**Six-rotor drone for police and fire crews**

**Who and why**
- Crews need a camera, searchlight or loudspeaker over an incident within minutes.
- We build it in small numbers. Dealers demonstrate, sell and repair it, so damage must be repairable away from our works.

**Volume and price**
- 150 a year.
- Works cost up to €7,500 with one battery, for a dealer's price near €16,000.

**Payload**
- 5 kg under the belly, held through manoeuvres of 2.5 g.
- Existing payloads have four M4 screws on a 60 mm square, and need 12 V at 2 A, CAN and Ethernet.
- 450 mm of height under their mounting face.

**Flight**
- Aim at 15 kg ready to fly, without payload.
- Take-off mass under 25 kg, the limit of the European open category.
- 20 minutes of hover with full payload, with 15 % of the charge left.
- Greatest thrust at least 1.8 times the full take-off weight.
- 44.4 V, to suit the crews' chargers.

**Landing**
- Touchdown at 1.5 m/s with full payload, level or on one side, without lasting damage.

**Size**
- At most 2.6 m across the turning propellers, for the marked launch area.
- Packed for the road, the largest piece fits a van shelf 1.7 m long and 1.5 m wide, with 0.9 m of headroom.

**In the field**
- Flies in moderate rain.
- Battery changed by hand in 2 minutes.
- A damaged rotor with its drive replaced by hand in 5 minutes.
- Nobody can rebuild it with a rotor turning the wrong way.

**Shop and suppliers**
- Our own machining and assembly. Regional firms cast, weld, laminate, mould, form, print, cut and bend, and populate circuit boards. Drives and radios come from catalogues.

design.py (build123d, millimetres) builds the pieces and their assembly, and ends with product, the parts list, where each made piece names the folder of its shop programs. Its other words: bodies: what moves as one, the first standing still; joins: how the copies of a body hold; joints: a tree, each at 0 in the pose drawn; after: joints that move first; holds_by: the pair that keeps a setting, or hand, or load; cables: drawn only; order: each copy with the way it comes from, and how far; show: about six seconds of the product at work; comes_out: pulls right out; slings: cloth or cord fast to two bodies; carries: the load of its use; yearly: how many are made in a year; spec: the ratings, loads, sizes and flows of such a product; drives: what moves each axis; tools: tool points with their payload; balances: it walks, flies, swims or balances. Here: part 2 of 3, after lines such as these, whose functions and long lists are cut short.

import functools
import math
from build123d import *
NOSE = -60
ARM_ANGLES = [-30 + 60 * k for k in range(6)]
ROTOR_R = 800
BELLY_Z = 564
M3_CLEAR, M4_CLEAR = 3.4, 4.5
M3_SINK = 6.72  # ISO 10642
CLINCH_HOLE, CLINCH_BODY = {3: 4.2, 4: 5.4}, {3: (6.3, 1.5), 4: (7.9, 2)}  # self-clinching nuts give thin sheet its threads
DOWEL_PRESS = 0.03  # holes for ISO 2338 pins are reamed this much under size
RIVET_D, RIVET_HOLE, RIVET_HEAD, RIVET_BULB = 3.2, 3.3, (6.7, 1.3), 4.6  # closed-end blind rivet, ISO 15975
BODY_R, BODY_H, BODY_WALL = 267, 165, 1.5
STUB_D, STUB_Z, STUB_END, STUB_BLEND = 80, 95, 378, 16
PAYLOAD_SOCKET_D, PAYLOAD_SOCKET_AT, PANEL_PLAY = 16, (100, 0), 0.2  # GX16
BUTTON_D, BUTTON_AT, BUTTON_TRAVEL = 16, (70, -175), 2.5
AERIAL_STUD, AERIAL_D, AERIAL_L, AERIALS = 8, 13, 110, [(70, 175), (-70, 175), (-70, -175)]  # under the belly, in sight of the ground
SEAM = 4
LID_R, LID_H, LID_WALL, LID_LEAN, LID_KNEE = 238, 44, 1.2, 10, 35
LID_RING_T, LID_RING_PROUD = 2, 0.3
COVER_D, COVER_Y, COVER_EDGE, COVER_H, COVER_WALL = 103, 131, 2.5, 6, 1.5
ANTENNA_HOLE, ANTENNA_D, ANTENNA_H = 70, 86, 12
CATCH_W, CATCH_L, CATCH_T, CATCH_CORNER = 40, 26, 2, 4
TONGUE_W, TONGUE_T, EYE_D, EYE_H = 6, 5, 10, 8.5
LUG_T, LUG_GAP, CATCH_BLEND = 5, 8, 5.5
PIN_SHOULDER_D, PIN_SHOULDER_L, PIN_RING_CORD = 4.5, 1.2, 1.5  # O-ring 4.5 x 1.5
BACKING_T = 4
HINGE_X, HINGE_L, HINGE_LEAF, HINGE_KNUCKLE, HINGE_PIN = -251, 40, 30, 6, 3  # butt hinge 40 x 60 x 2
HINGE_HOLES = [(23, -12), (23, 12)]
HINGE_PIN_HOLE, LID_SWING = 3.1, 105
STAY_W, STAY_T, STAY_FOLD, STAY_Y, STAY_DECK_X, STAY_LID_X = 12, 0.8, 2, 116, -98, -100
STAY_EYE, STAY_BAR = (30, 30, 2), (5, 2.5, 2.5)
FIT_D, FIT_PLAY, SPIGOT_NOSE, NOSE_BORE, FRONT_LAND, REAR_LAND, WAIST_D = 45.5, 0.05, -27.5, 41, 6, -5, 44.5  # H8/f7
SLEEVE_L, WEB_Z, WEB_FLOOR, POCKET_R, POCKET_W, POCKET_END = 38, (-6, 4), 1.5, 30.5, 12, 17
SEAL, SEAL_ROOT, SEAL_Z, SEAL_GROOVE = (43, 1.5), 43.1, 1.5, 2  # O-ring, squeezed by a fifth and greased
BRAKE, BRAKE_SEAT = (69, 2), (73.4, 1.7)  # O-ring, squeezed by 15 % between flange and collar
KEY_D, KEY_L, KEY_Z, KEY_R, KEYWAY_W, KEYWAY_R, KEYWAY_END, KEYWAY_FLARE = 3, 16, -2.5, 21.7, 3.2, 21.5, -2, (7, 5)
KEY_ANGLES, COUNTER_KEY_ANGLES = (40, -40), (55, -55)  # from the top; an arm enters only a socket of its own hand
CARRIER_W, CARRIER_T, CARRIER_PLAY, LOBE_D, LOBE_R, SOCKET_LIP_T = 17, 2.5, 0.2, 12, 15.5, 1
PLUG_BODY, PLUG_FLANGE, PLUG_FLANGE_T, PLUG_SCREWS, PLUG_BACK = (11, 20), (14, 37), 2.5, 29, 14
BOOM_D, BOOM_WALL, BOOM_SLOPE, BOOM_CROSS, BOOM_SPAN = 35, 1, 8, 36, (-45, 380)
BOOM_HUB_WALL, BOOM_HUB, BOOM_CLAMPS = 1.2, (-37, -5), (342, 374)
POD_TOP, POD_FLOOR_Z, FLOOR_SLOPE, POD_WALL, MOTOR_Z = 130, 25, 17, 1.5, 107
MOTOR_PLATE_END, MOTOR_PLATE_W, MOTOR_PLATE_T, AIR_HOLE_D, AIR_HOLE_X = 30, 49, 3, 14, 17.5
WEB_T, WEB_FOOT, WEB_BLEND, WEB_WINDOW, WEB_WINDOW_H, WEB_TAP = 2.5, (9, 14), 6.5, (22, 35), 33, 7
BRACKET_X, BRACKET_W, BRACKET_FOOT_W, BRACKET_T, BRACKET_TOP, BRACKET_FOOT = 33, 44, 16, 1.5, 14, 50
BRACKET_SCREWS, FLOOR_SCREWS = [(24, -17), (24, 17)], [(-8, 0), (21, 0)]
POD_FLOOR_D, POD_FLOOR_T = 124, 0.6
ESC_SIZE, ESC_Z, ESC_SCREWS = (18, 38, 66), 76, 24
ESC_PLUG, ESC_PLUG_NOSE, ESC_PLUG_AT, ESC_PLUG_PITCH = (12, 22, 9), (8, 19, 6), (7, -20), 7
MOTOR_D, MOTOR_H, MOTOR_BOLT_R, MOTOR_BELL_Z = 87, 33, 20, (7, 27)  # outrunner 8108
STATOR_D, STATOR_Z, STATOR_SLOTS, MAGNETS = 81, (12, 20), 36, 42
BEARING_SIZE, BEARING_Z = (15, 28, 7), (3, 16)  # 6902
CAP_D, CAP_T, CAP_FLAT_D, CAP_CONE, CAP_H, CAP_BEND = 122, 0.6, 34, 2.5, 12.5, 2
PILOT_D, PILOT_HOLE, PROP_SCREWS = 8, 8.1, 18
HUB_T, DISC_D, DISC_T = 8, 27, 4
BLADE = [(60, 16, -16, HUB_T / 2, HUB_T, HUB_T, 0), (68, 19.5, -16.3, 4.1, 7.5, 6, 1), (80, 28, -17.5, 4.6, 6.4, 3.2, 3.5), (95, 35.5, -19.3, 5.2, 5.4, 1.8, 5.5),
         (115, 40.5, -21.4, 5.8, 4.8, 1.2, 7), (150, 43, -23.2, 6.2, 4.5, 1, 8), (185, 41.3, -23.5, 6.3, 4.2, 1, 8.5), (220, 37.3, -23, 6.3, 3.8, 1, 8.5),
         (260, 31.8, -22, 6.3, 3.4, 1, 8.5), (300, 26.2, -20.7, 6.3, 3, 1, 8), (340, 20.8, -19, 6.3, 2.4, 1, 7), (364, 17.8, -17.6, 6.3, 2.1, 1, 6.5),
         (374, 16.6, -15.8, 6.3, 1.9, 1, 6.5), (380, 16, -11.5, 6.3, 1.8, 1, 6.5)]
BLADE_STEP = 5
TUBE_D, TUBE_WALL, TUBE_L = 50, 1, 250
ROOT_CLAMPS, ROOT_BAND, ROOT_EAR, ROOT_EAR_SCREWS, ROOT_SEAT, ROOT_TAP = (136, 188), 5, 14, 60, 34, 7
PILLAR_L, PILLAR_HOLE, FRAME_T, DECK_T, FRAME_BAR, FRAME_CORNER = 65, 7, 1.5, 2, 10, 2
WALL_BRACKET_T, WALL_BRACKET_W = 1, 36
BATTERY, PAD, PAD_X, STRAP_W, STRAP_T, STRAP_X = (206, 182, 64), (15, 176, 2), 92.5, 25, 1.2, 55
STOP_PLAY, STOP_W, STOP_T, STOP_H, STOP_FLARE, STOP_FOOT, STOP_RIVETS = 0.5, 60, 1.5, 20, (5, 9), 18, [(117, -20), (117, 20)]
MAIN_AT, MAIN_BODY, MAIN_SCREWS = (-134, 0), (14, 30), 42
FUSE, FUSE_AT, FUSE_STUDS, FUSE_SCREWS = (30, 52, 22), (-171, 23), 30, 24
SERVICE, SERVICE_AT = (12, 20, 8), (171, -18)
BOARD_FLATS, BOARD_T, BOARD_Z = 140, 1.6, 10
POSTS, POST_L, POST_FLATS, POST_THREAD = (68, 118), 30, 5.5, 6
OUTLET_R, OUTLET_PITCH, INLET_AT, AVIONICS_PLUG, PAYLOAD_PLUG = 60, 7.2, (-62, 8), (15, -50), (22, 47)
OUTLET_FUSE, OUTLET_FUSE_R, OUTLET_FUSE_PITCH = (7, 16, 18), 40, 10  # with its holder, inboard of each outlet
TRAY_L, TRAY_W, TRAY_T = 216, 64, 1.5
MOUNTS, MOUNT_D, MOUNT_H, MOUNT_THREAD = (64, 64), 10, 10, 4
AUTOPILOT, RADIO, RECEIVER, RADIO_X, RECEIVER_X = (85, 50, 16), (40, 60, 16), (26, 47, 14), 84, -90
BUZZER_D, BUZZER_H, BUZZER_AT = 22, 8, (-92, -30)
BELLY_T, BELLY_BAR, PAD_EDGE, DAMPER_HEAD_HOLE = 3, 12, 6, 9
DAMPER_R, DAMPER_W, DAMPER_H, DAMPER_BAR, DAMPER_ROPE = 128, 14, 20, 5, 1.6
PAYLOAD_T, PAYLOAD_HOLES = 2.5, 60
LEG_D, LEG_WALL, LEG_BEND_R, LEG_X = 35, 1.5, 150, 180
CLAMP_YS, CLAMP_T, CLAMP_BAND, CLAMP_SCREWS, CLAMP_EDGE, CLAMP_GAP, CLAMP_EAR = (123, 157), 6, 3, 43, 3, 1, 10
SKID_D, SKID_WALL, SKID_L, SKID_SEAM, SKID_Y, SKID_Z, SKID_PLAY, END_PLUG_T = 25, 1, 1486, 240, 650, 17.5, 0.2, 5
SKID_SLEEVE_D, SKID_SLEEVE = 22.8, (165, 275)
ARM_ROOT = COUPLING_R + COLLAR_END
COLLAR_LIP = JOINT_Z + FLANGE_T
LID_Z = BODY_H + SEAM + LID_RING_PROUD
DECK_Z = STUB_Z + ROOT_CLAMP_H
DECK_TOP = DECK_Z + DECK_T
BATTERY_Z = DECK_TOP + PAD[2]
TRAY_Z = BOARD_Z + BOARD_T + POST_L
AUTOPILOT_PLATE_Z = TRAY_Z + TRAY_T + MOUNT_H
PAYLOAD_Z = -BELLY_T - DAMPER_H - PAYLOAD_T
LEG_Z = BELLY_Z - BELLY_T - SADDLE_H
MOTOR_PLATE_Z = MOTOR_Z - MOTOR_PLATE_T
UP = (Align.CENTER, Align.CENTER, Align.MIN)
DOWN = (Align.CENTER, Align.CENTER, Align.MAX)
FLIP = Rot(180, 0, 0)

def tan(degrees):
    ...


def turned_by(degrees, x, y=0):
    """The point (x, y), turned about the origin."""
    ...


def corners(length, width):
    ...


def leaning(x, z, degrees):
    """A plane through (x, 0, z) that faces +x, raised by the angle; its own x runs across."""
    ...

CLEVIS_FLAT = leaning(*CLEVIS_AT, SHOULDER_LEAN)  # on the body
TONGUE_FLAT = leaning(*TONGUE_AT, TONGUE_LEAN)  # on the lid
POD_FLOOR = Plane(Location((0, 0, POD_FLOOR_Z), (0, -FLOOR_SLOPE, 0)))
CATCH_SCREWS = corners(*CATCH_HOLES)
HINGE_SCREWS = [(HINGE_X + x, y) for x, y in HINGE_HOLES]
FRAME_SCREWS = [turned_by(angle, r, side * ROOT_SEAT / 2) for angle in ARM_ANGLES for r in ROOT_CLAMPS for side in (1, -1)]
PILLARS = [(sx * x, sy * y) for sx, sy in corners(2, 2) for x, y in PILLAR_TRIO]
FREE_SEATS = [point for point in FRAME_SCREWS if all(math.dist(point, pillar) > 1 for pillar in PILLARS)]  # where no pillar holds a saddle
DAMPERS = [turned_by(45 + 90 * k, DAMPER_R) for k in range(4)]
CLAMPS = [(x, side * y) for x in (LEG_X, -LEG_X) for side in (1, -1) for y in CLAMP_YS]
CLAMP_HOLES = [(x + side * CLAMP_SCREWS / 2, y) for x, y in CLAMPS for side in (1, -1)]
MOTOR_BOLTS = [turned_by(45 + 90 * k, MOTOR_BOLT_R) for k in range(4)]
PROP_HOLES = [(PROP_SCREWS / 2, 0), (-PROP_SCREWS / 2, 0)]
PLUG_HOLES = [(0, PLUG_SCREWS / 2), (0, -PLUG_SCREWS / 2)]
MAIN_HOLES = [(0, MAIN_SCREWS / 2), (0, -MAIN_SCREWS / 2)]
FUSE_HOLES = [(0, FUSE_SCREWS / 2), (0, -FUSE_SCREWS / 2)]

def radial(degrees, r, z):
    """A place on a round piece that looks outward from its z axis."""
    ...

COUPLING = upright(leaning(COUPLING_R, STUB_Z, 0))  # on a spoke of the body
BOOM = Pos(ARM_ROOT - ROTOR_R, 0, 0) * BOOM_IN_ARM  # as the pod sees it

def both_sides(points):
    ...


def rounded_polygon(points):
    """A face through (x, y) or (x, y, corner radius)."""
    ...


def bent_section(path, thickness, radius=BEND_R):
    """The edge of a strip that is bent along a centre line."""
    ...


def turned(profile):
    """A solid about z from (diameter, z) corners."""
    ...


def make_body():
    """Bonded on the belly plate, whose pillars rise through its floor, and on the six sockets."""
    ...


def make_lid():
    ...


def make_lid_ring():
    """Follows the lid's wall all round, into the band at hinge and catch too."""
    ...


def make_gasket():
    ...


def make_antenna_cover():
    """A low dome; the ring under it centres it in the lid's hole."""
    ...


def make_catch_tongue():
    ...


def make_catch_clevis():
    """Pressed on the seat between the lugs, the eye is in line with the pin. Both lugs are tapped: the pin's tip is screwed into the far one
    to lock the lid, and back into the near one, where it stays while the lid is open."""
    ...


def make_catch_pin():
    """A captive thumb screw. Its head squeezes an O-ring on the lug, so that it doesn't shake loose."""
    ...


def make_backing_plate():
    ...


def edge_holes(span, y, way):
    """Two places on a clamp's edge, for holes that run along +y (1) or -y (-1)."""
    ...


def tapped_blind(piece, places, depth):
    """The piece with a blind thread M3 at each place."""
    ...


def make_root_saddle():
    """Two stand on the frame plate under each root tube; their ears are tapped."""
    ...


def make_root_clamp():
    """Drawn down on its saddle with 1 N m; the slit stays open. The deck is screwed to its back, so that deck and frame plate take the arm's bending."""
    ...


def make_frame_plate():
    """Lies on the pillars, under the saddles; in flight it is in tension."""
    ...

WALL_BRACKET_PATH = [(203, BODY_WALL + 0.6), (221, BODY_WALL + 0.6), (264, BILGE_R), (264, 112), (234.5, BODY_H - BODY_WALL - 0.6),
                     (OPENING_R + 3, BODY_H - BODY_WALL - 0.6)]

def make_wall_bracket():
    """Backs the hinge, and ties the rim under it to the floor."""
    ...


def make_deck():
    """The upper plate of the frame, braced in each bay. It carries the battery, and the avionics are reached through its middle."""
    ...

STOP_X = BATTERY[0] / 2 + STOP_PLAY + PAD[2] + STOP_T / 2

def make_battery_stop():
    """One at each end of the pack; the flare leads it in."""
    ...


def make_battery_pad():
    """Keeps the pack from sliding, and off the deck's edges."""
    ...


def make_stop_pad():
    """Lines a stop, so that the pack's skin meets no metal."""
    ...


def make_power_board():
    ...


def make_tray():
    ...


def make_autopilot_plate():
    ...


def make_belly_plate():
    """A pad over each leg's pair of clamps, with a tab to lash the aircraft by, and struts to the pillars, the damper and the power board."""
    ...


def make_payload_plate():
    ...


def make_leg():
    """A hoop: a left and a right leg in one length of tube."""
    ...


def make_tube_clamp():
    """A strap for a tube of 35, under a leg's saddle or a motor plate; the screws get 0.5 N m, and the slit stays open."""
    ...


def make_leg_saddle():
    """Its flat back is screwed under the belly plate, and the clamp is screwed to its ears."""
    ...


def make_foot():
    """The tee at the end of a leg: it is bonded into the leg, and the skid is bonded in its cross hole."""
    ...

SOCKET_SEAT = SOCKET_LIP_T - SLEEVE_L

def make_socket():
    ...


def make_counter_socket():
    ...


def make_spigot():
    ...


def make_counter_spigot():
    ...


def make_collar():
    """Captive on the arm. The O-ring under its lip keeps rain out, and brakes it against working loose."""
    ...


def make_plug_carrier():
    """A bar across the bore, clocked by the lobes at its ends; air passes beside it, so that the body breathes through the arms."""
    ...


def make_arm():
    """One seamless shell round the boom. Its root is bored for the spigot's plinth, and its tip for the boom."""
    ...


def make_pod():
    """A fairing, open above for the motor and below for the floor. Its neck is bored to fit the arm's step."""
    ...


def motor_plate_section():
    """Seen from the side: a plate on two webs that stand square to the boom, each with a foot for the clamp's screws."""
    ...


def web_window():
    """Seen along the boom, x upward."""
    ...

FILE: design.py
BOOM_CLAMP_HOLES = [BOOM * Location((CLAMP_GAP / 2, side * CLAMP_SCREWS / 2, length), (0, -90, 0)) for length in BOOM_CLAMPS for side in (1, -1)]
MOTOR_PLATE_HOLES = [(MOTOR_BOLTS, M4_CLEAR), (BRACKET_SCREWS, CLINCH_HOLE[3]), (both_sides([(AIR_HOLE_X, 0)]), AIR_HOLE_D)]


def make_motor_plate():
    """Sits on the boom by two bored saddles; it is set level, and two clamps draw it down."""
    with BuildPart() as plate:
        with BuildSketch(Plane.XZ):
            add(motor_plate_section())
        extrude(amount=MOTOR_PLATE_W / 2, both=True)
        with BuildSketch(Plane.XY.offset(MOTOR_Z)):
            for points, d in MOTOR_PLATE_HOLES:
                with Locations(*points):
                    Circle(d / 2)
        extrude(amount=-MOTOR_PLATE_T, mode=Mode.SUBTRACT)
        with BuildSketch(Plane(BOOM)):
            Circle(BOOM_D / 2)
            add(web_window())
        extrude(amount=BOOM_SPAN[1], mode=Mode.SUBTRACT)
    return tapped_blind(plate.part, BOOM_CLAMP_HOLES, WEB_TAP)


BRACKET_HEEL = POD_FLOOR_Z + BRACKET_X * tan(FLOOR_SLOPE) + BRACKET_T / 2 / math.cos(math.radians(FLOOR_SLOPE))
BRACKET_PATH = [(BRACKET_X - BRACKET_TOP, MOTOR_PLATE_Z - BRACKET_T / 2), (BRACKET_X, MOTOR_PLATE_Z - BRACKET_T / 2), (BRACKET_X, BRACKET_HEEL),
                (BRACKET_X - turned_by(FLOOR_SLOPE, BRACKET_FOOT)[0], BRACKET_HEEL - turned_by(FLOOR_SLOPE, BRACKET_FOOT)[1])]
ESC_HOLES = [(0, side * ESC_SCREWS / 2) for side in (1, -1)]


def make_controller_bracket():
    """Hangs under the motor plate, carries the speed controller in the cooling air, and holds the pod's floor. The narrow foot lets a driver pass."""
    half = [(BRACKET_FOOT_W / 2, 0), (BRACKET_FOOT_W / 2, ESC_Z), (BRACKET_W / 2, MOTOR_PLATE_Z - 9), (BRACKET_W / 2, MOTOR_Z)]
    with BuildPart() as bracket:
        with BuildSketch(Plane.XZ):
            add(bent_section(BRACKET_PATH, BRACKET_T))
        extrude(amount=BRACKET_W, both=True)
        with BuildSketch(Plane.YZ):
            Polygon(*half, *[(-y, z) for y, z in half[::-1]], align=None)
        extrude(amount=BRACKET_FOOT, both=True, mode=Mode.INTERSECT)
        with BuildSketch(leaning(BRACKET_X, ESC_Z, 0)):
            with Locations(*ESC_HOLES):
                Circle(M3_CLEAR / 2)
        extrude(amount=BRACKET_T, both=True, mode=Mode.SUBTRACT)
        with Locations(*[(x, y, MOTOR_PLATE_Z) for x, y in BRACKET_SCREWS]):
            Hole(M3_CLEAR / 2, 2 * BRACKET_T)
        with Locations(*[POD_FLOOR.location * Pos(x, y, BRACKET_T) for x, y in FLOOR_SCREWS]):
            Hole(CLINCH_HOLE[3] / 2, 2 * BRACKET_T)
    return bracket.part


def make_pod_floor():
    """Lies against the pod's rim from below. Its slots let cooling air in and rain out."""
    with BuildPart() as floor:
        with BuildSketch():
            Circle(POD_FLOOR_D / 2)
            with PolarLocations(41, 18):
                SlotOverall(28, 7, mode=Mode.SUBTRACT)
            with Locations(*FLOOR_SCREWS):
                Circle(M3_CLEAR / 2, mode=Mode.SUBTRACT)
        extrude(amount=POD_FLOOR_T)
    return floor.part


CAP_PATH = [(0, -CAP_T / 2), (CAP_FLAT_D / 2, -CAP_T / 2), (CAP_D / 2 - CAP_T / 2, CAP_CONE - CAP_T / 2), (CAP_D / 2 - CAP_T / 2, CAP_H - CAP_T)]


def make_cap():
    """A rain shield that turns with the motor; it lies on its back, its seat at z = 0."""
    with BuildPart() as cap:
        with BuildSketch(Plane.XZ):
            add(bent_section(CAP_PATH, CAP_T, CAP_BEND))
        revolve(axis=Axis.Z)
        Hole(PILOT_HOLE / 2)
        with Locations(*PROP_HOLES):
            Hole(M3_CLEAR / 2)
    return cap.part


DISC_PROFILE = [(DISC_D - 0.8, DISC_T), (DISC_D, DISC_T - 0.4), (DISC_D, 0)]


def make_hub_disc():
    with BuildPart() as disc:
        add(turned([(0, DISC_T), *DISC_PROFILE, (0, 0)]))
        with Locations(*[(x, y, DISC_T) for x, y in PROP_HOLES]):
            CounterSinkHole(M3_CLEAR / 2, M3_SINK / 2, counter_sink_angle=90)
    return disc.part


# ---------------------------------------------------------------- bought parts

def hex_socket(d, top):
    """The key's recess in a screw's head."""
    with BuildPart() as recess:
        with BuildSketch(Plane.XY.offset(top)):
            RegularPolygon(0.32 * d, 6, major_radius=False)
        extrude(amount=-0.35 * d)
    return recess.part


@functools.cache
def screw(standard, d, length):
    shank = [(0, -length), (0.77 * d, -length), (d, 0.12 * d - length)]
    head = {"ISO7380": [(d, 0), (1.9 * d, 0), (1.9 * d, 0.08 * d), (1.55 * d, 0.35 * d), (0.9 * d, 0.55 * d)],
            "ISO4762": [(d, 0), (1.75 * d, 0), (1.75 * d, 0.9 * d), (1.57 * d, d)],
            "ISO10642": [(d, -0.62 * d), (2.24 * d, 0)]}[standard]
    with BuildPart() as piece:
        add(turned([*shank, *head, (0, head[-1][1])]))
        add(hex_socket(d, head[-1][1]), mode=Mode.SUBTRACT)
    return piece.part


def make_lock_nut():
    with BuildPart() as nut:
        with BuildSketch():
            RegularPolygon(5.5 / 2, 6, major_radius=False)
        extrude(amount=2.4)
        Cylinder(2.6, 4, align=UP)
        Hole(3 / 2)
    return nut.part


def dowel(d, length):
    return turned([(0, 0), (d - 0.6, 0), (d, 0.3), (d, length - 0.3), (d - 0.6, length), (0, length)])


def o_ring(bore, cord):
    with BuildPart() as ring:
        Torus((bore + cord) / 2, cord / 2)
    return ring.part


def clinch_nut(d):
    (body, high), shank = CLINCH_BODY[d], CLINCH_HOLE[d]
    return turned([(d, -0.9), (shank, -0.9), (shank, 0), (body, 0), (body, high), (d, high)])


def blind_rivet(grip):
    """As set, its head on z = 0."""
    head, crown = RIVET_HEAD
    return turned([(0, crown), (2, crown), (0.7 * head, 0.8 * crown), (head, crown / 3), (head, 0), (RIVET_D, 0), (RIVET_D, -grip), (RIVET_BULB, -grip),
                   (RIVET_BULB, -grip - 0.6 * RIVET_D), (RIVET_D, -grip - 1.4 * RIVET_D), (0, -grip - 1.4 * RIVET_D)])


def tube(diameter, wall, start, end):
    """Roll-wrapped carbon tube along z, bought cut to length."""
    with BuildPart() as piece:
        with BuildSketch(Plane.XY.offset(start)):
            Circle(diameter / 2)
            Circle(diameter / 2 - wall, mode=Mode.SUBTRACT)
        extrude(amount=end - start)
    return piece.part


def hinge_leaf(side, knuckles, bore):
    """About the pin, x toward the nose: the upper (1) or lower (-1) leaf, with its knuckles counted from the middle one."""
    r, pitch, play = HINGE_KNUCKLE / 2, HINGE_L / 5, 0.2
    with BuildPart() as leaf:
        with BuildSketch():
            add(rounded_polygon([(r + play, -HINGE_L / 2), (HINGE_LEAF, -HINGE_L / 2, 2), (HINGE_LEAF, HINGE_L / 2, 2), (r + play, HINGE_L / 2)]))
            with Locations(*[(0, n * pitch) for n in knuckles]):
                Rectangle(r + play, pitch - play, align=(Align.MIN, Align.CENTER))
        extrude(amount=side * SEAM / 2)
        with Locations(*[(0, n * pitch) for n in knuckles]):
            Cylinder(r, pitch - play, rotation=(90, 0, 0))
        Cylinder(bore / 2, HINGE_L, rotation=(90, 0, 0), mode=Mode.SUBTRACT)
        with Locations(*[Location((x, y, 0), (90 + side * 90, 0, 0)) for x, y in HINGE_HOLES]):
            CounterSinkHole(M3_CLEAR / 2, M3_SINK / 2, SEAM, counter_sink_angle=90)
    return leaf.part


def make_body_leaf():
    return hinge_leaf(-1, (-2, 0, 2), HINGE_PIN - DOWEL_PRESS)


def make_lid_leaf():
    return hinge_leaf(1, (-1, 1), HINGE_PIN_HOLE)


def standoff(length):
    with BuildPart() as post:
        Cylinder(0.59 * POST_FLATS, length, align=UP)
        chamfer(post.edges().filter_by(GeomType.CIRCLE), 0.08 * POST_FLATS)
        with BuildSketch():
            RegularPolygon(POST_FLATS / 2, 6, major_radius=False, rotation=30)
        extrude(amount=length, mode=Mode.INTERSECT)
        with Locations((0, 0, length)):
            Cylinder(3 / 2, POST_THREAD, align=DOWN, mode=Mode.SUBTRACT)
        Cylinder(3 / 2 - 0.325, 0.75, align=DOWN)
        with Locations((0, 0, -0.75)):
            Cylinder(3 / 2, POST_THREAD - 0.75, align=DOWN)
        chamfer(post.edges().group_by(Axis.Z)[0], 0.3)
    return post.part


def make_mount():
    half = [(0, MOUNT_THREAD), (3, MOUNT_THREAD), (3, 0), (MOUNT_D, 0), (MOUNT_D, 1)]
    return turned([*half, (MOUNT_D - 2, MOUNT_H / 2), *[(d, MOUNT_H - z) for d, z in half[::-1]]])


def make_damper():
    """Loops of steel rope between two bars: unlike bonded rubber, it may carry a hanging load."""
    with BuildPart() as damper:
        with Locations((0, 0, 0), (0, 0, DAMPER_H - DAMPER_BAR)):
            Box(DAMPER_W, DAMPER_W, DAMPER_BAR, align=UP)
        with Locations(*[Location((0, side * DAMPER_W / 3, DAMPER_H / 2), (90, 0, 0)) for side in (1, -1)]):
            Torus((DAMPER_H - DAMPER_BAR) / 2, DAMPER_ROPE / 2)
        Hole(4 / 2)
    return damper.part


def make_end_plug():
    """Three ribs stand 0.4 proud of the skid's bore."""
    bore = SKID_D - 2 * SKID_WALL
    ribs = [point for z in (-2, -5.5, -9) for point in ((bore - 1, z), (bore + 0.8, z), (bore - 1, z - 2.5))]
    with BuildPart() as plug:
        add(turned([(0, END_PLUG_T), (SKID_D, END_PLUG_T), (SKID_D, 0), (bore - 1, 0), *ribs, (bore - 2, -13), (bore - 5, -13), (bore - 5, 1), (0, 1)]))
        fillet(plug.faces().sort_by(Axis.Z)[-1].edges(), 2.5)
    return plug.part


def make_motor_base():
    outside, (low, high) = BEARING_SIZE[1], BEARING_Z
    with BuildPart() as base:
        add(turned([(outside, 0), (52, 0), (52, 5), (33, 5), (33, high + BEARING_SIZE[2]), (outside, high + BEARING_SIZE[2]), (outside, high), (outside - 3, high),
                    (outside - 3, low + BEARING_SIZE[2]), (outside, low + BEARING_SIZE[2])]))
        with Locations(*MOTOR_BOLTS):
            Hole(4 / 2)
    return base.part


def make_motor_stator():
    """Laminations on a spoked hub, a coil on each tooth."""
    low, high = STATOR_Z
    with BuildPart() as stator:
        with BuildSketch(Plane.XY.offset(low)):
            Circle(30)
            Circle(33 / 2, mode=Mode.SUBTRACT)
            with PolarLocations(23, 6):
                Circle(4.5, mode=Mode.SUBTRACT)
        extrude(amount=high - low)
        with BuildSketch(Plane.XY.offset(low - 2.5)):
            with PolarLocations(STATOR_D / 2 - 5.5, STATOR_SLOTS):
                Rectangle(11, 4.4)
        extrude(amount=high - low + 5)
    return stator.part


def make_motor_bell():
    """Bell, magnets and hollow shaft, with the clip under the lower bearing."""
    (low, high), shaft = MOTOR_BELL_Z, BEARING_SIZE[0]
    shoulder = BEARING_Z[1] + BEARING_SIZE[2]
    with BuildPart() as bell:
        add(turned([(0, MOTOR_H + 6), (PILOT_D - 1, MOTOR_H + 6), (PILOT_D, MOTOR_H + 5.5), (PILOT_D, MOTOR_H), (CAP_FLAT_D - 2, MOTOR_H), (CAP_FLAT_D - 2, high),
                    (MOTOR_D - 2, high), (MOTOR_D, high - 1), (MOTOR_D, low), (MOTOR_D - 2, low), (MOTOR_D - 2, high - 2), (shaft + 3, high - 2),
                    (shaft + 3, shoulder), (shaft, shoulder), (shaft, BEARING_Z[0]), (shaft + 3, BEARING_Z[0]), (shaft + 3, BEARING_Z[0] - 1),
                    (shaft, BEARING_Z[0] - 1), (shaft, 1), (shaft - 5, 1), (shaft - 5, high), (0, high)]))
        with BuildSketch(Plane.XY.offset(STATOR_Z[0] - 1)):
            with PolarLocations(MOTOR_D / 2 - 1.5, MAGNETS):
                Rectangle(2, 5)
        extrude(amount=STATOR_Z[1] - STATOR_Z[0] + 2)
        with Locations(*[(x, y, MOTOR_H) for x, y in PROP_HOLES]):
            Cylinder(3 / 2, MOTOR_H - high + 2, align=DOWN, mode=Mode.SUBTRACT)
    return bell.part


def make_inner_ring():
    return turned([(BEARING_SIZE[0], 0), (19.2, 0), (19.2, BEARING_SIZE[2]), (BEARING_SIZE[0], BEARING_SIZE[2])])


def make_outer_ring():
    return turned([(19.3, 0.4), (25, 0.4), (25, 0), (BEARING_SIZE[1], 0), (BEARING_SIZE[1], BEARING_SIZE[2]), (25, BEARING_SIZE[2]), (25, BEARING_SIZE[2] - 0.4),
                   (19.3, BEARING_SIZE[2] - 0.4)])


def blade_row(r):
    """The blade's sizes at that radius, on fair curves through its rows."""
    k = max(n for n, row in enumerate(BLADE[:-1]) if row[0] <= r)
    before, a, b, after = [BLADE[min(max(k + n, 0), len(BLADE) - 1)] for n in (-1, 0, 1, 2)]
    t = (r - a[0]) / (b[0] - a[0])
    return [p + (q - p) * t * t * (3 - 2 * t) + (r - a[0]) * (1 - t) * ((1 - t) * (q - o) / (b[0] - before[0]) - t * (s - p) / (after[0] - a[0]))
            for o, p, q, s in zip(before, a, b, after)]


def blade_lines(r, lead, trail, mid, thick, land, angle):
    """Points of the back and of the face of a blade, from the leading to the trailing edge."""
    back, face = [], []
    for s in (0, 0.04, 0.15, 0.33, 0.6, 0.8, 1):
        y = lead + (trail - lead) * s
        z = mid + (y - (lead + trail) / 2) * tan(angle)
        swell = (thick - land) * 2.6 * math.sqrt(s) * (1 - s)
        back.append(Vector(r, y - (1 - 2 * s) * land * tan(2), z + land / 2 + 0.95 * swell))
        face.append(Vector(r, y, z - land / 2 - 0.05 * swell))
    return back, face


def blade_section(row):
    back, face = blade_lines(*row)
    knots = [0, 0.1, 0.22, 0.38, 0.62, 0.81, 1]
    return Wire([Edge.make_spline(back, parameters=knots), Edge.make_line(back[-1], face[-1]), Edge.make_spline(face, parameters=knots),
                 Edge.make_line(face[0], back[0])])


@functools.cache
def make_propeller():
    """Turns anticlockwise, seen from above."""
    back, face = blade_lines(*BLADE[0])
    with BuildPart() as propeller:
        with BuildSketch(Plane.YZ):
            Polygon(*[(p.Y, p.Z) for p in (face[-1], face[0], back[0], back[-1])], align=None)
        extrude(amount=BLADE[0][0], both=True)
        with PolarLocations(0, 2):
            add(Solid.make_loft([blade_section(blade_row(r)) for r in range(BLADE[0][0], BLADE[-1][0] + 1, BLADE_STEP)]))
        Hole(PILOT_HOLE / 2)
        with Locations(*PROP_HOLES):
            Hole(M3_CLEAR / 2)
    return propeller.part


def make_counter_propeller():
    """Turns clockwise. Three rotors of each hand cancel each other's torque."""
    with BuildPart() as propeller:
        add(mirror(make_propeller(), about=Plane.XZ, mode=Mode.PRIVATE))
    return propeller.part


ESC_SOCKETS = [Location((ESC_PLUG_AT[0], side * ESC_SIZE[1] / 2, ESC_PLUG_AT[1]), (-side * 90, 0, 0)) for side in (1, -1)]  # supply and throttle; phases


def controller_plug_nose():
    """Keyed by its two bevelled corners."""
    x, y = ESC_PLUG_NOSE[0] / 2, ESC_PLUG_NOSE[1] / 2
    return rounded_polygon([(-x, -y), (x - 2, -y), (x, 2 - y), (x, y - 2), (x - 2, y), (-x, y)])


def make_speed_controller():
    """Potted in a finned case, with a socket low in each side; its back is at x = 0."""
    deep, wide, high = ESC_SIZE
    with BuildPart() as case:
        Box(deep, wide, high, align=(Align.MIN, Align.CENTER, Align.CENTER))
        fillet(case.edges().filter_by(Axis.X), 3)
        with Locations((deep, 0, 0)):
            with GridLocations(0, 5, 1, 7):
                Box(8, 2.5, high, mode=Mode.SUBTRACT)
        with BuildSketch(*ESC_SOCKETS):
            add(controller_plug_nose())
        extrude(amount=-ESC_PLUG_NOSE[2], mode=Mode.SUBTRACT)
        with Locations(*[Location((0, y, z), (0, -90, 0)) for y, z in ESC_HOLES]):
            Hole(3 / 2, 6)
    return case.part


def make_controller_plug():
    """Angled: its leads leave toward -x."""
    with BuildPart() as plug:
        add(cased(ESC_PLUG, 1.5))
        extrude(controller_plug_nose(), -ESC_PLUG_NOSE[2])
    return plug.part


PLUG_NOSE, PLUG_NOSE_L, PLUG_SHROUD, PLUG_PLAY, PLUG_POLE = (8, 17), 10, 1, 0.3, 4.8
PLUG_CONTACTS = [(0, PLUG_POLE, 3), (0, -PLUG_POLE, 3), *[(x, y, 0.8) for x, y in corners(2.5, 3)]]

def plug_nose(play):
    """A D, so that the plug goes in one way round only."""
    x, y = PLUG_NOSE[0] / 2 + play, PLUG_NOSE[1] / 2 + play
    return rounded_polygon([(-x, -y, 0.5), (x, -y, 3 + play), (x, y, 3 + play), (-x, y, 0.5)])


def plug_half():
    with BuildPart() as half:
        with BuildSketch():
            RectangleRounded(*PLUG_FLANGE, 5)
        extrude(amount=PLUG_FLANGE_T)
        with BuildSketch():
            RectangleRounded(*PLUG_BODY, 2)
        extrude(amount=-PLUG_BACK)
        with Locations(*[(x, y, PLUG_FLANGE_T) for x, y in PLUG_HOLES]):
            CounterSinkHole(2.9 / 2, 5.6 / 2, counter_sink_angle=90)
    return half.part


def make_receptacle():
    """The live half: its contacts are sunk, and the shroud of the plug enters a bevelled groove round them."""
    with BuildPart() as receptacle:
        add(plug_half())
        with BuildSketch(Plane.XY.offset(PLUG_FLANGE_T)):
            add(plug_nose(PLUG_PLAY))
            add(plug_nose(-PLUG_SHROUD - PLUG_PLAY), mode=Mode.SUBTRACT)
        extrude(amount=-PLUG_NOSE_L, mode=Mode.SUBTRACT)
        with BuildSketch(Plane.XY.offset(PLUG_FLANGE_T - 1)):
            add(plug_nose(PLUG_PLAY))
        with BuildSketch(Plane.XY.offset(PLUG_FLANGE_T)):
            add(plug_nose(PLUG_PLAY + 1))
        loft(mode=Mode.SUBTRACT)
        for x, y, d in PLUG_CONTACTS:
            with Locations((x, y, PLUG_FLANGE_T)):
                Hole(d / 2, PLUG_NOSE_L)
    return receptacle.part


def make_arm_plug():
    """Its pins stand inside the shroud."""
    with BuildPart() as plug:
        add(plug_half())
        with BuildSketch(Plane.XY.offset(PLUG_FLANGE_T)):
            add(plug_nose(0))
            add(plug_nose(-PLUG_SHROUD), mode=Mode.SUBTRACT)
        extrude(amount=PLUG_NOSE_L)
        for x, y, d in PLUG_CONTACTS:
            with Locations((x, y, PLUG_FLANGE_T)):
                Cylinder(d / 2, PLUG_NOSE_L - 1, align=UP)
    return plug.part


def cased(size, radius, ports=()):
    """A cased unit on z = 0, with a recess for the plug at each (x, y, z)."""
    with BuildPart() as case:
        with BuildSketch():
            RectangleRounded(size[0], size[1], radius)
        extrude(amount=size[2])
        chamfer(case.faces().sort_by(Axis.Z)[-1].edges(), radius / 3)
        for port in ports:
            with Locations(port):
                Box(*((1, 7, 4.5) if abs(port[0]) == size[0] / 2 else (7, 1, 4.5)), mode=Mode.SUBTRACT)
    return case.part


MOTOR_PORTS = [(30, -25, 9), (30, 25, 9), (0, 25, 9), (-30, 25, 9), (-30, -25, 9), (0, -25, 9)]
POWER_PORT, RADIO_PORT, RECEIVER_PORT, BUZZER_PORT = (15, -25, 9), (42.5, 0, 4), (-42.5, 7, 3), (-42.5, -6, 6)
ANTENNA_PORTS = [(-42.5, 17, 11), (-42.5, -17, 11)]
PAYLOAD_PORT, BUTTON_PORT, SERVICE_PORT = (42.5, 12, 11), (42.5, -8, 11), (42.5, -18, 11)


def make_autopilot():
    return cased(AUTOPILOT, 4, [*MOTOR_PORTS, *ANTENNA_PORTS, POWER_PORT, RADIO_PORT, RECEIVER_PORT, BUZZER_PORT, PAYLOAD_PORT, BUTTON_PORT, SERVICE_PORT])


def make_buzzer():
    """Sounds downward, through a hole in the belly."""
    return turned([(0, 2), (4, 2), (4, 0), (BUZZER_D, 0), (BUZZER_D, BUZZER_H), (0, BUZZER_H)])


def make_antenna():
    return turned([(0, 1.5), (ANTENNA_HOLE - 10, 1.5), (ANTENNA_HOLE - 10, 0), (ANTENNA_D, 0), (ANTENNA_D, 2 - ANTENNA_H), (ANTENNA_D - 4, -ANTENNA_H), (0, -ANTENNA_H)])


OUTLET = (32, 16, 8)


def make_outlet():
    """An XT60 board socket with its lead's plug pushed in."""
    with BuildPart() as outlet:
        with BuildSketch(Plane.YZ):
            Polygon((-8, 0), (5.5, 0), (8, 2.5), (8, 5.5), (5.5, 8), (-8, 8), align=None)
        extrude(amount=OUTLET[0])
    return outlet.part


MAIN_FLANGE_T, MAIN_H, MAIN_PLUG_H, MAIN_LEADS_H = 4, 16, 20, 8


def make_main_socket():
    """Stands on the deck, screwed from above; its leads leave toward the tail."""
    with BuildPart() as socket:
        with BuildSketch():
            RectangleRounded(MAIN_BODY[0], MAIN_SCREWS + 8, 4)
            with Locations(*MAIN_HOLES):
                Circle(M3_CLEAR / 2, mode=Mode.SUBTRACT)
        extrude(amount=MAIN_FLANGE_T)
        with BuildSketch():
            RectangleRounded(*MAIN_BODY, 2)
        extrude(amount=MAIN_H)
        with Locations(*[(0, side * INLET_AT[1], MAIN_H) for side in (1, -1)]):
            Hole(7 / 2, 14)
    return socket.part


def make_fuse():
    """The holder, shut. Under its cover two studs point up, and a ring lug comes to each from the side."""
    with BuildPart() as holder:
        add(cased(FUSE, 4))
        with Locations(*[Pos(x, y) * FLIP for x, y in FUSE_HOLES]):
            Hole(3 / 2, 6)
    return holder.part


def make_main_plug():
    with BuildPart() as plug:
        add(cased((*MAIN_BODY, MAIN_PLUG_H), 2))
        with Locations(*[(0, side * INLET_AT[1]) for side in (1, -1)]):
            Cylinder(7 / 2, 12, align=DOWN)
    return plug.part


PAYLOAD_THREAD_L, PAYLOAD_SOCKET_TOP, PANEL_NUT_T = 11.5, 7.5, 2
BUTTON_THREAD_L, BUTTON_DEPTH, BUTTON_CAP_D, BUTTON_HEAD = 15, 26, 12, (18, 2)
AERIAL_STUD_L = 10


def make_payload_socket():
    """Its flange lies on the floor, and its nut is outside. The contacts are sunk."""
    with BuildPart() as socket:
        add(turned([(0, PAYLOAD_SOCKET_TOP), (PAYLOAD_SOCKET_D, PAYLOAD_SOCKET_TOP), (PAYLOAD_SOCKET_D, 2.5), (19, 2.5), (19, 0), (PAYLOAD_SOCKET_D, 0),
                    (PAYLOAD_SOCKET_D, -PAYLOAD_THREAD_L), (0, -PAYLOAD_THREAD_L)]))
        with Locations(Pos(0, 0, -PAYLOAD_THREAD_L) * FLIP):
            Hole(0.5, 6)
            with PolarLocations(3.8, 7):
                Hole(0.5, 6)
    return socket.part


def panel_nut(d, flats, thick):
    with BuildPart() as nut:
        with BuildSketch():
            RegularPolygon(flats / 2, 6, major_radius=False)
            Circle(d / 2, mode=Mode.SUBTRACT)
        extrude(amount=thick)
    return nut.part


def make_button_barrel():
    """Its head lies on z = 0, with the light ring round the button."""
    head, high = BUTTON_HEAD
    floor = high - 2.6 - BUTTON_TRAVEL
    return turned([(0, floor), (BUTTON_CAP_D + 0.2, floor), (BUTTON_CAP_D + 0.2, high - 0.3), (14.4, high - 0.3), (14.4, high), (head - 1.6, high), (head, high - 0.8), (head, 0),
                   (BUTTON_D, 0), (BUTTON_D, -BUTTON_THREAD_L), (BUTTON_D - 2, -BUTTON_THREAD_L), (BUTTON_D - 2, -BUTTON_DEPTH), (0, -BUTTON_DEPTH)])


def make_button():
    top = BUTTON_HEAD[1] + 0.3
    return turned([(0, top - 2.8), (BUTTON_CAP_D, top - 2.8), (BUTTON_CAP_D, top - 0.25), (BUTTON_CAP_D - 0.5, top), (0, top)])


def make_aerial():
    """A flexible whip; its stud passes through the belly, and its coaxial lead comes out of the stud."""
    return turned([(0, AERIAL_STUD_L), (AERIAL_STUD, AERIAL_STUD_L), (AERIAL_STUD, 0), (AERIAL_D, 0), (AERIAL_D, -20), (9, -26), (8, 2 - AERIAL_L), (5, -AERIAL_L), (0, -AERIAL_L)])


STAY_EYE_Z = LID_Z + LID_H - LID_WALL
STAY_BAR_Z = STAY_EYE_Z - STAY_EYE[2] - STAY_BAR[2] - STAY_BAR[1] / 2


def make_stay_eye():
    """A bridge on a base that is bonded under the lid."""
    with BuildPart() as eye:
        with BuildSketch():
            RectangleRounded(*STAY_EYE[:2], 4)
        extrude(amount=-STAY_EYE[2])
        with Locations((0, 0, -STAY_EYE[2])):
            Box(STAY_BAR[0], STAY_W + 8, sum(STAY_BAR[1:]), align=DOWN)
            Box(STAY_BAR[0], STAY_W + 2, STAY_BAR[2], align=DOWN, mode=Mode.SUBTRACT)
    return eye.part


def make_stay():
    """Webbing with a sewn loop round the deck's bar and one round the eye's. It lies folded beside the battery, and is taut when the lid is open."""
    ends = [(STAY_DECK_X, DECK_Z + DECK_T / 2, DECK_T), (STAY_LID_X, STAY_BAR_Z, STAY_BAR[1])]
    hinge, side = Vector(HINGE_X, BODY_H + SEAM / 2), STAY_BAR[0] / 2 + STAY_T / 2
    taut = (hinge + turned_by(LID_SWING, *tuple(Vector(ends[1][:2]) - hinge)[:2]) - ends[0][:2]).length
    (x0, z0), (x1, z1) = [(x - side, z) for x, z, _ in ends]
    low, high = z0 + 8, z0 + 8 + 2 * (STAY_FOLD + STAY_T) + 1
    fold = (x0 + x1 + taut - (z1 - z0)) / 2
    with BuildPart() as stay:
        with BuildSketch(Plane.XZ):
            add(bent_section([(x0, z0), (x0, low), (fold, low), (fold, high), (x1, high), (x1, z1)], STAY_T, STAY_FOLD))
            for x, z, thick in ends:
                with Locations((x, z)):
                    RectangleRounded(STAY_BAR[0] + 2 * STAY_T, thick + 2 * STAY_T, STAY_T / 2)
                    Rectangle(STAY_BAR[0], thick, mode=Mode.SUBTRACT)
        extrude(amount=STAY_W / 2, both=True)
    return stay.part


def make_battery():
    with BuildPart() as pack:
        Box(*BATTERY, align=UP)
        fillet(pack.edges().filter_by(Axis.X), 5)
    return pack.part


def make_strap():
    half = BATTERY[1] / 2
    with BuildPart() as strap:
        with BuildSketch(Plane.YZ):
            for more, mode in ((STRAP_T, Mode.ADD), (0, Mode.SUBTRACT)):
                low, high = -PAD[2] - DECK_T - more, BATTERY[2] + more
                add(rounded_polygon([(-half - more, low), (half + more, low), (half + more, high, 5 + more), (-half - more, high, 5 + more)]), mode=mode)
        extrude(amount=STRAP_W / 2, both=True)
    return strap.part


# ---------------------------------------------------------------- places

AIRFRAME = Rot(0, 0, NOSE)
SHELL = AIRFRAME * Pos(0, 0, BELLY_Z)
LID = SHELL * Pos(0, 0, LID_Z)
LID_RING = LID * Pos(0, 0, -LID_RING_PROUD)
HINGE = SHELL * Pos(HINGE_X, 0, BODY_H + SEAM / 2)
CLEVIS, TONGUE = SHELL * CLEVIS_FLAT.location, LID * TONGUE_FLAT.location
CATCH_PIN = CLEVIS * Location((LUG_GAP / 2 + LUG_T, 0, EYE_H), (0, 90, 0))
SPOKES = [SHELL * Rot(0, 0, angle) for angle in ARM_ANGLES]
TAIL = SHELL * Rot(0, 0, 180)
COUPLINGS = [spoke * COUPLING for spoke in SPOKES]
CLAMP_SEATS = [spoke * leaning(r, STUB_Z, 0).location for spoke in SPOKES for r in ROOT_CLAMPS]
KEYS = [coupling * radial(angle, KEY_R, KEY_Z) for coupling, angles in zip(COUPLINGS, 3 * [COUNTER_KEY_ANGLES, KEY_ANGLES]) for angle in angles]
RECEPTACLES = [coupling * Pos(0, 0, SOCKET_SEAT + CARRIER_T) for coupling in COUPLINGS]
ARM_PLUGS = [coupling * Pos(0, 0, SPIGOT_NOSE) * FLIP for coupling in COUPLINGS]
ARMS = [spoke * Pos(ARM_ROOT, 0, STUB_Z) for spoke in SPOKES]
PODS = [spoke * Pos(ROTOR_R, 0, STUB_Z) for spoke in SPOKES]
BOOMS = [pod * BOOM for pod in PODS]
MOTORS = [pod * Pos(0, 0, MOTOR_Z) for pod in PODS]
BELLS = [motor * Rot(0, 0, 90) for motor in MOTORS]
PROPS = [bell * Pos(0, 0, MOTOR_H + CAP_T) for bell in BELLS]
CAPS = [bell * Pos(0, 0, MOTOR_H) * FLIP for bell in BELLS]
ESCS = [pod * Pos(BRACKET_X + BRACKET_T / 2, 0, ESC_Z) for pod in PODS]
POD_FLOORS = [pod * POD_FLOOR.location for pod in PODS]
LEGS = [AIRFRAME * Pos(x, 0, 0) * Rot(0, 0, 90) for x in (LEG_X, -LEG_X)]
FEET = [AIRFRAME * Pos(x, side * SKID_Y, 0) for x in (LEG_X, -LEG_X) for side in (1, -1)]
SKID_HALVES = [AIRFRAME * Location((0, side * SKID_Y, SKID_Z), (0, end * 90, 0)) for side in (1, -1) for end in (1, -1)]
AUTOPILOT_AT = SHELL * Pos(0, 0, AUTOPILOT_PLATE_Z + TRAY_T)
DECK = SHELL * Pos(0, 0, DECK_TOP)
MAIN, FUSE_HOLDER, STOPS = DECK * Pos(*MAIN_AT), DECK * Pos(*FUSE_AT), [DECK, DECK * Rot(0, 0, 180)]
BUTTON = SHELL * Pos(*BUTTON_AT) * FLIP
RIVETS = [stop * Pos(x, y, -DECK_T) * FLIP for stop in STOPS for x, y in STOP_RIVETS]
# Carbon tubes: outside diameter, wall, and their ends along z
TUBES = {"Root tube": (TUBE_D, TUBE_WALL, WEB_Z[0] - TUBE_L, WEB_Z[0]), "Boom": (BOOM_D, BOOM_WALL, *BOOM_SPAN), "Skid": (SKID_D, SKID_WALL, -SKID_SEAM, SKID_SEAM),
         "Skid end": (SKID_D, SKID_WALL, SKID_SEAM, SKID_L / 2), "Skid sleeve": (SKID_SLEEVE_D, 0.9, *SKID_SLEEVE)}

# Screws through the shells are bedded in sealant, and the others get thread locker or a lock nut; neither compound is listed as a join
SCREWS = {"Catch screw": ("ISO7380", 3, 8), "Hinge screw": ("ISO10642", 3, 10), "Root screw": ("ISO4762", 3, 20), "Deck screw": ("ISO7380", 3, 8),
          "Frame screw": ("ISO7380", 3, 6), "Pillar screw": ("ISO7380", 3, 8), "Tray screw": ("ISO7380", 3, 6), "Mount screw": ("ISO7380", 3, 5),
          "Main socket screw": ("ISO7380", 3, 8), "Fuse screw": ("ISO7380", 3, 6),
          "Damper screw": ("ISO7380", 4, 8), "Payload screw": ("ISO7380", 4, 8), "Saddle screw": ("ISO10642", 3, 8), "Clamp screw": ("ISO4762", 3, 16),
          "Plug screw": ("ISO10642", 2.5, 5), "Motor screw": ("ISO7380", 4, 8), "Boom screw": ("ISO4762", 3, 16),
          "Bracket screw": ("ISO7380", 3, 6), "Controller screw": ("ISO7380", 3, 6), "Floor screw": ("ISO7380", 3, 4), "Propeller screw": ("ISO10642", 3, 20)}


def copies(piece, places):
    return [place * piece for place in places]


def spots(places, points, z, turn=Location()):
    return [place * Pos(x, y, z) * turn for place in places for x, y in points]


def screws(name, places, points, z, turn=Location()):
    return copies(screw(*SCREWS[name]), spots(places, points, z, turn))


def tubes(name, places):
    return copies(tube(*TUBES[name]), places)


if __name__ == "__main__":
    pod, cap, nut, strap = make_pod(), make_cap(), clinch_nut(3), make_tube_clamp()
    assembly = Compound(children=[
        SHELL * make_body(),  # Body-1
        TAIL * make_wall_bracket(),  # Wall bracket-1
        *copies(standoff(PILLAR_L), spots([SHELL], PILLARS, PILLAR_L, FLIP)),  # Pillar
        *screws("Pillar screw", [SHELL], PILLARS, -BELLY_T, FLIP),  # Pillar screw
        SHELL * Pos(0, 0, PILLAR_L) * make_frame_plate(),  # Frame plate-1
        *screws("Frame screw", [SHELL], FREE_SEATS, PILLAR_L, FLIP),  # Frame screw
        *copies(make_root_saddle(), CLAMP_SEATS),  # Root saddle
        *copies(make_root_clamp(), [seat * Rot(0, 0, 180) for seat in CLAMP_SEATS]),  # Root clamp
        *screws("Root screw", [seat * place for seat in CLAMP_SEATS for place in edge_holes(ROOT_EAR_SCREWS, ROOT_EAR, -1)], [(0, 0)], 0),  # Root screw
        *tubes("Root tube", COUPLINGS),  # Root tube
        SHELL * Pos(0, 0, DECK_Z) * make_deck(),  # Deck-1
        *screws("Deck screw", [SHELL], FRAME_SCREWS, DECK_TOP),  # Deck screw
        *copies(make_battery_stop(), STOPS),  # Battery stop
        *copies(blind_rivet(DECK_T + STOP_T), RIVETS),  # Stop rivet
        *copies(make_stop_pad(), [stop * leaning(STOP_X - STOP_T / 2, STOP_H - 1 - PAD[0] / 2, 180).location for stop in STOPS]),  # Stop pad
        *copies(make_battery_pad(), spots([SHELL], both_sides([(PAD_X, 0)]), DECK_TOP)),  # Battery pad
        SHELL * Pos(0, 0, BATTERY_Z) * make_battery(),  # Battery-1
        *copies(make_strap(), spots([SHELL], both_sides([(STRAP_X, 0)]), BATTERY_Z)),  # Strap
        MAIN * make_main_socket(),  # Main socket-1
        *copies(nut, spots([MAIN], MAIN_HOLES, -DECK_T, FLIP)),  # Main socket nut
        *screws("Main socket screw", [MAIN], MAIN_HOLES, MAIN_FLANGE_T),  # Main socket screw
        MAIN * Pos(0, 0, MAIN_H) * make_main_plug(),  # Main plug-1
        FUSE_HOLDER * make_fuse(),  # Fuse-1
        *screws("Fuse screw", [FUSE_HOLDER], FUSE_HOLES, -DECK_T, FLIP),  # Fuse screw
        DECK * Pos(*SERVICE_AT) * cased(SERVICE, 2, [(-SERVICE[0] / 2, 0, SERVICE[2] / 2)]),  # Service socket-1

        *copies(standoff(BOARD_Z), spots([SHELL], corners(*POSTS), 0)),  # Board post
        SHELL * Pos(0, 0, BOARD_Z) * make_power_board(),  # Power board-1
        *copies(make_outlet(), spots(SPOKES, [(OUTLET_R - 3, 0)], BOARD_Z + BOARD_T)),  # Outlet
        *copies(cased(OUTLET_FUSE, 1.5), spots(SPOKES, [(OUTLET_FUSE_R, 0)], BOARD_Z + BOARD_T)),  # Outlet fuse
        *copies(standoff(POST_L), spots([SHELL], corners(*POSTS), BOARD_Z + BOARD_T)),  # Post
        SHELL * Pos(0, 0, TRAY_Z) * make_tray(),  # Tray-1
        *screws("Tray screw", [SHELL], corners(*POSTS), TRAY_Z + TRAY_T),  # Tray screw
        *copies(make_mount(), spots([SHELL], corners(*MOUNTS), TRAY_Z + TRAY_T)),  # Mount
        SHELL * Pos(0, 0, AUTOPILOT_PLATE_Z) * make_autopilot_plate(),  # Autopilot plate-1
        *screws("Mount screw", [AUTOPILOT_AT, SHELL * Pos(0, 0, TRAY_Z) * FLIP], corners(*MOUNTS), 0),  # Mount screw
        AUTOPILOT_AT * make_autopilot(),  # Autopilot-1
        SHELL * Pos(RADIO_X, 0, TRAY_Z + TRAY_T) * cased(RADIO, 3),  # Radio-1
        SHELL * Pos(RECEIVER_X, 0, TRAY_Z + TRAY_T) * cased(RECEIVER, 3),  # Receiver-1
        SHELL * Pos(*BUZZER_AT, BODY_WALL) * make_buzzer(),  # Buzzer-1
        *copies(make_aerial(), spots([SHELL], AERIALS, 0)),  # Aerial
        *copies(panel_nut(AERIAL_STUD, 11, PANEL_NUT_T), spots([SHELL], AERIALS, BODY_WALL)),  # Aerial nut
        BUTTON * make_button_barrel(),  # Button barrel-1
        BUTTON * make_button(),  # Safety button-1
        SHELL * Pos(*BUTTON_AT, BODY_WALL) * panel_nut(BUTTON_D, 18, PANEL_NUT_T),  # Button nut-1

        SHELL * Pos(0, 0, -BELLY_T) * make_belly_plate(),  # Belly plate-1
        *copies(make_damper(), spots([SHELL], DAMPERS, PAYLOAD_Z + PAYLOAD_T, Rot(0, 0, 45))),  # Damper
        *screws("Damper screw", [SHELL], DAMPERS, 0),  # Damper screw
        SHELL * Pos(0, 0, PAYLOAD_Z) * make_payload_plate(),  # Payload plate-1
        *screws("Payload screw", [SHELL], DAMPERS, PAYLOAD_Z, FLIP),  # Payload screw
        *copies(clinch_nut(4), spots([SHELL], corners(PAYLOAD_HOLES, PAYLOAD_HOLES), PAYLOAD_Z + PAYLOAD_T)),  # Payload nut
        SHELL * Pos(*PAYLOAD_SOCKET_AT, BODY_WALL) * make_payload_socket(),  # Payload socket-1
        SHELL * Pos(*PAYLOAD_SOCKET_AT, -PANEL_NUT_T) * panel_nut(PAYLOAD_SOCKET_D, 18, PANEL_NUT_T),  # Socket nut-1
        *copies(make_leg(), LEGS),  # Leg
        *copies(strap, spots([AIRFRAME], CLAMPS, LEG_Z, Rot(90, 0, 0))),  # Leg clamp
        *copies(make_leg_saddle(), spots([AIRFRAME], CLAMPS, LEG_Z, Rot(-90, 0, 0))),  # Leg saddle
        *screws("Saddle screw", [SHELL], CLAMP_HOLES, 0),  # Saddle screw
        *screws("Clamp screw", [AIRFRAME], CLAMP_HOLES, LEG_Z - CLAMP_EAR, FLIP),  # Clamp screw
        *copies(make_foot(), FEET),  # Foot
        *tubes("Skid", SKID_HALVES[::2]),  # Skid
        *tubes("Skid sleeve", SKID_HALVES),  # Skid sleeve
        *tubes("Skid end", SKID_HALVES),  # Skid end
        *copies(make_end_plug(), spots(SKID_HALVES, [(0, 0)], SKID_L / 2)),  # End plug

        *copies(make_socket(), COUPLINGS[1::2]),  # Socket
        *copies(make_counter_socket(), COUPLINGS[0::2]),  # Counter socket
        *copies(make_spigot(), COUPLINGS[1::2]),  # Spigot
        *copies(make_counter_spigot(), COUPLINGS[0::2]),  # Counter spigot
        *copies(dowel(KEY_D, KEY_L), KEYS),  # Key
        *copies(o_ring(*BRAKE), spots(COUPLINGS, [(0, 0)], COLLAR_LIP + BRAKE_SEAT[1] / 2)),  # O ring
        *copies(o_ring(*SEAL), spots(COUPLINGS, [(0, 0)], SEAL_Z)),  # Seal
        *copies(make_collar(), COUPLINGS),  # Collar
        *copies(make_plug_carrier(), spots(RECEPTACLES + ARM_PLUGS, [(0, 0)], -CARRIER_T)),  # Plug carrier
        *copies(make_receptacle(), RECEPTACLES),  # Receptacle
        *copies(make_arm_plug(), ARM_PLUGS),  # Arm plug
        *screws("Plug screw", RECEPTACLES + ARM_PLUGS, PLUG_HOLES, PLUG_FLANGE_T),  # Plug screw
        *copies(make_arm(), ARMS),  # Arm
        *tubes("Boom", BOOMS),  # Boom
        *copies(pod, PODS[:2]),  # Nose pod
        *copies(pod, PODS[2:]),  # Pod
        *copies(make_motor_plate(), PODS),  # Motor plate
        *copies(strap, [boom * Pos(0, 0, length) * Rot(0, 0, -90) for boom in BOOMS for length in BOOM_CLAMPS]),  # Boom clamp
        *screws("Boom screw", [pod * hole for pod in PODS for hole in BOOM_CLAMP_HOLES], [(0, 0)], CLAMP_EAR + CLAMP_GAP / 2),  # Boom screw
        *copies(nut, spots(PODS, BRACKET_SCREWS, MOTOR_Z)),  # Bracket nut
        *copies(make_controller_bracket(), PODS),  # Controller bracket
        *copies(nut, spots(POD_FLOORS, FLOOR_SCREWS, BRACKET_T)),  # Floor nut
        *screws("Bracket screw", PODS, BRACKET_SCREWS, MOTOR_PLATE_Z - BRACKET_T, FLIP),  # Bracket screw
        *copies(make_speed_controller(), ESCS),  # Speed controller
        *screws("Controller screw", [esc * Pos(-BRACKET_T, y, z) for esc in ESCS for y, z in ESC_HOLES], [(0, 0)], 0, Rot(0, -90, 0)),  # Controller screw
        *copies(make_controller_plug(), [esc * place for esc in ESCS for place in ESC_SOCKETS]),  # Controller plug
        *copies(make_pod_floor(), spots(POD_FLOORS, [(0, 0)], -POD_FLOOR_T)),  # Pod floor
        *screws("Floor screw", POD_FLOORS, FLOOR_SCREWS, -POD_FLOOR_T, FLIP),  # Floor screw
        *copies(make_motor_base(), MOTORS),  # Motor base
        *copies(make_motor_stator(), MOTORS),  # Motor stator
        *copies(make_outer_ring(), [motor * Pos(0, 0, z) for motor in MOTORS for z in BEARING_Z]),  # Outer ring
        *copies(make_inner_ring(), [motor * Pos(0, 0, z) for motor in MOTORS for z in BEARING_Z]),  # Inner ring
        *copies(make_motor_bell(), BELLS),  # Motor bell
        *screws("Motor screw", MOTORS, MOTOR_BOLTS, -MOTOR_PLATE_T, FLIP),  # Motor screw
        *copies(cap, CAPS[:2]),  # Nose cap
        *copies(cap, CAPS[2:]),  # Cap
        *copies(make_propeller(), PROPS[1::2]),  # Propeller
        *copies(make_counter_propeller(), PROPS[0::2]),  # Counter propeller
        *copies(make_hub_disc(), spots(PROPS, [(0, 0)], HUB_T)),  # Hub disc
        *screws("Propeller screw", PROPS, PROP_HOLES, HUB_T + DISC_T),  # Propeller screw

        SHELL * Pos(0, 0, BODY_H) * make_gasket(),  # Gasket-1
        LID * make_lid(),  # Lid-1
        LID_RING * make_lid_ring(),  # Lid ring-1
        *copies(make_antenna_cover(), spots([LID], both_sides([(0, COVER_Y)]), LID_H)),  # Antenna cover
        *copies(make_antenna(), spots([LID], both_sides([(0, COVER_Y)]), LID_H - LID_WALL)),  # Antenna
        HINGE * make_body_leaf(),  # Body leaf-1
        HINGE * make_lid_leaf(),  # Lid leaf-1
        HINGE * Location((0, HINGE_L / 2, 0), (90, 0, 0)) * dowel(HINGE_PIN, HINGE_L),  # Hinge pin-1
        *screws("Hinge screw", [HINGE, HINGE * FLIP], HINGE_HOLES, 0),  # Hinge screw
        *copies(make_lock_nut(), spots([SHELL], HINGE_SCREWS, WALL_BRACKET_PATH[-1][1] - WALL_BRACKET_T / 2, FLIP) + spots([LID_RING], HINGE_SCREWS, LID_RING_T)),  # Hinge nut
        CLEVIS * make_catch_clevis(),  # Catch clevis-1
        TONGUE * make_catch_tongue(),  # Catch tongue-1

        *copies(make_backing_plate(), [CLEVIS * Pos(0, 0, -BODY_WALL - BACKING_T), TONGUE * Pos(0, 0, -LID_WALL - BACKING_T)]),  # Backing plate
        *screws("Catch screw", [CLEVIS, TONGUE], CATCH_SCREWS, CATCH_T),  # Catch screw
        CATCH_PIN * make_catch_pin(),  # Catch pin-1
        CATCH_PIN * Pos(0, 0, PIN_SHOULDER_L / 2) * o_ring(PIN_SHOULDER_D, PIN_RING_CORD),  # Pin ring-1
        SHELL * Pos(STAY_LID_X, STAY_Y, STAY_EYE_Z) * make_stay_eye(),  # Stay eye-1
        SHELL * Pos(0, STAY_Y) * make_stay(),  # Stay-1
    ])


# ---------------------------------------------------------------- product

def at(place, x=0, y=0, z=0):
    return [round(v, 3) for v in (place * Pos(x, y, z)).position]


def way(place, x, y, z):
    return [round(v, 5) for v in (place * Pos(x, y, z)).position - place.position]


def names(piece, first, last=None):
    return [f"{piece}-{n}" for n in range(first, (last or first) + 1)]


def share(piece, k, each=1):
    """The copies of a piece that belong to arm k."""
    return names(piece, each * (k - 1) + 1, each * k)


def pod_of(k, piece="pod"):
    return f"Nose {piece}-{k}" if k <= 2 else f"{piece.capitalize()}-{k - 2}"


def handed(piece, k):
    """Rotors 2, 4 and 6 turn anticlockwise; the others have the counter pieces."""
    return f"Counter {piece.lower()}-{(k + 1) // 2}" if k % 2 else f"{piece}-{k // 2}"


def made(folder, material, finish, **more):
    return {"folder": folder, "material": material, "finish": finish, **more}


def bought(name, material, finish, grams, **more):
    return {"bought": name, "material": material, "finish": finish, "grams": grams, **more}


def carbon(d, wall, start, end):
    """1.55 g/cm3."""
    return bought(f"roll-wrapped carbon tube {d:g} x {d - 2 * wall:g}, {end - start:g} long", "carbon laminate", "#242424 plastic",
                  round(math.pi * (d - wall) * wall * (end - start) * 1.55e-3))


def thread(male, d, pitch, start, end):
    return {"male": male, "d": d, "pitch": pitch, "from": list(start), "to": list(end)}


def put(copies, place=AIRFRAME, side=(0, 0, 1), travel=40):
    return {"put": [copies] if isinstance(copies, str) else copies, "from": way(place, *side), "travel": travel}


def lead_in(copy, place, *moves):
    return {"put": [copy], "path": [way(place, *move) for move in moves]}


def group(name, first, *steps):
    return {"group": name, "steps": [{"put": [first] if isinstance(first, str) else first}, *steps]}


BELOW = (0, 0, -1)
SIX = range(1, 7)


def plug_steps(half, k, n, place):
    return group(f"{half} {k}", f"Plug carrier-{n}", put(f"{half}-{k}", place, travel=20), put(share("Plug screw", n, 2), place, travel=10))


def root_steps(k):
    coupling = COUPLINGS[k - 1]
    return [group(f"root {k}", handed("Socket", k), plug_steps("Receptacle", k, k, RECEPTACLES[k - 1]), put(f"@Receptacle {k}", coupling, travel=70),
                  *[put(f"Key-{n}", KEYS[n - 1], travel=20) for n in (2 * k - 1, 2 * k)], put(f"Root tube-{k}", coupling, BELOW, 50)),
            put(f"@root {k}", coupling, travel=TUBE_L + 20)]
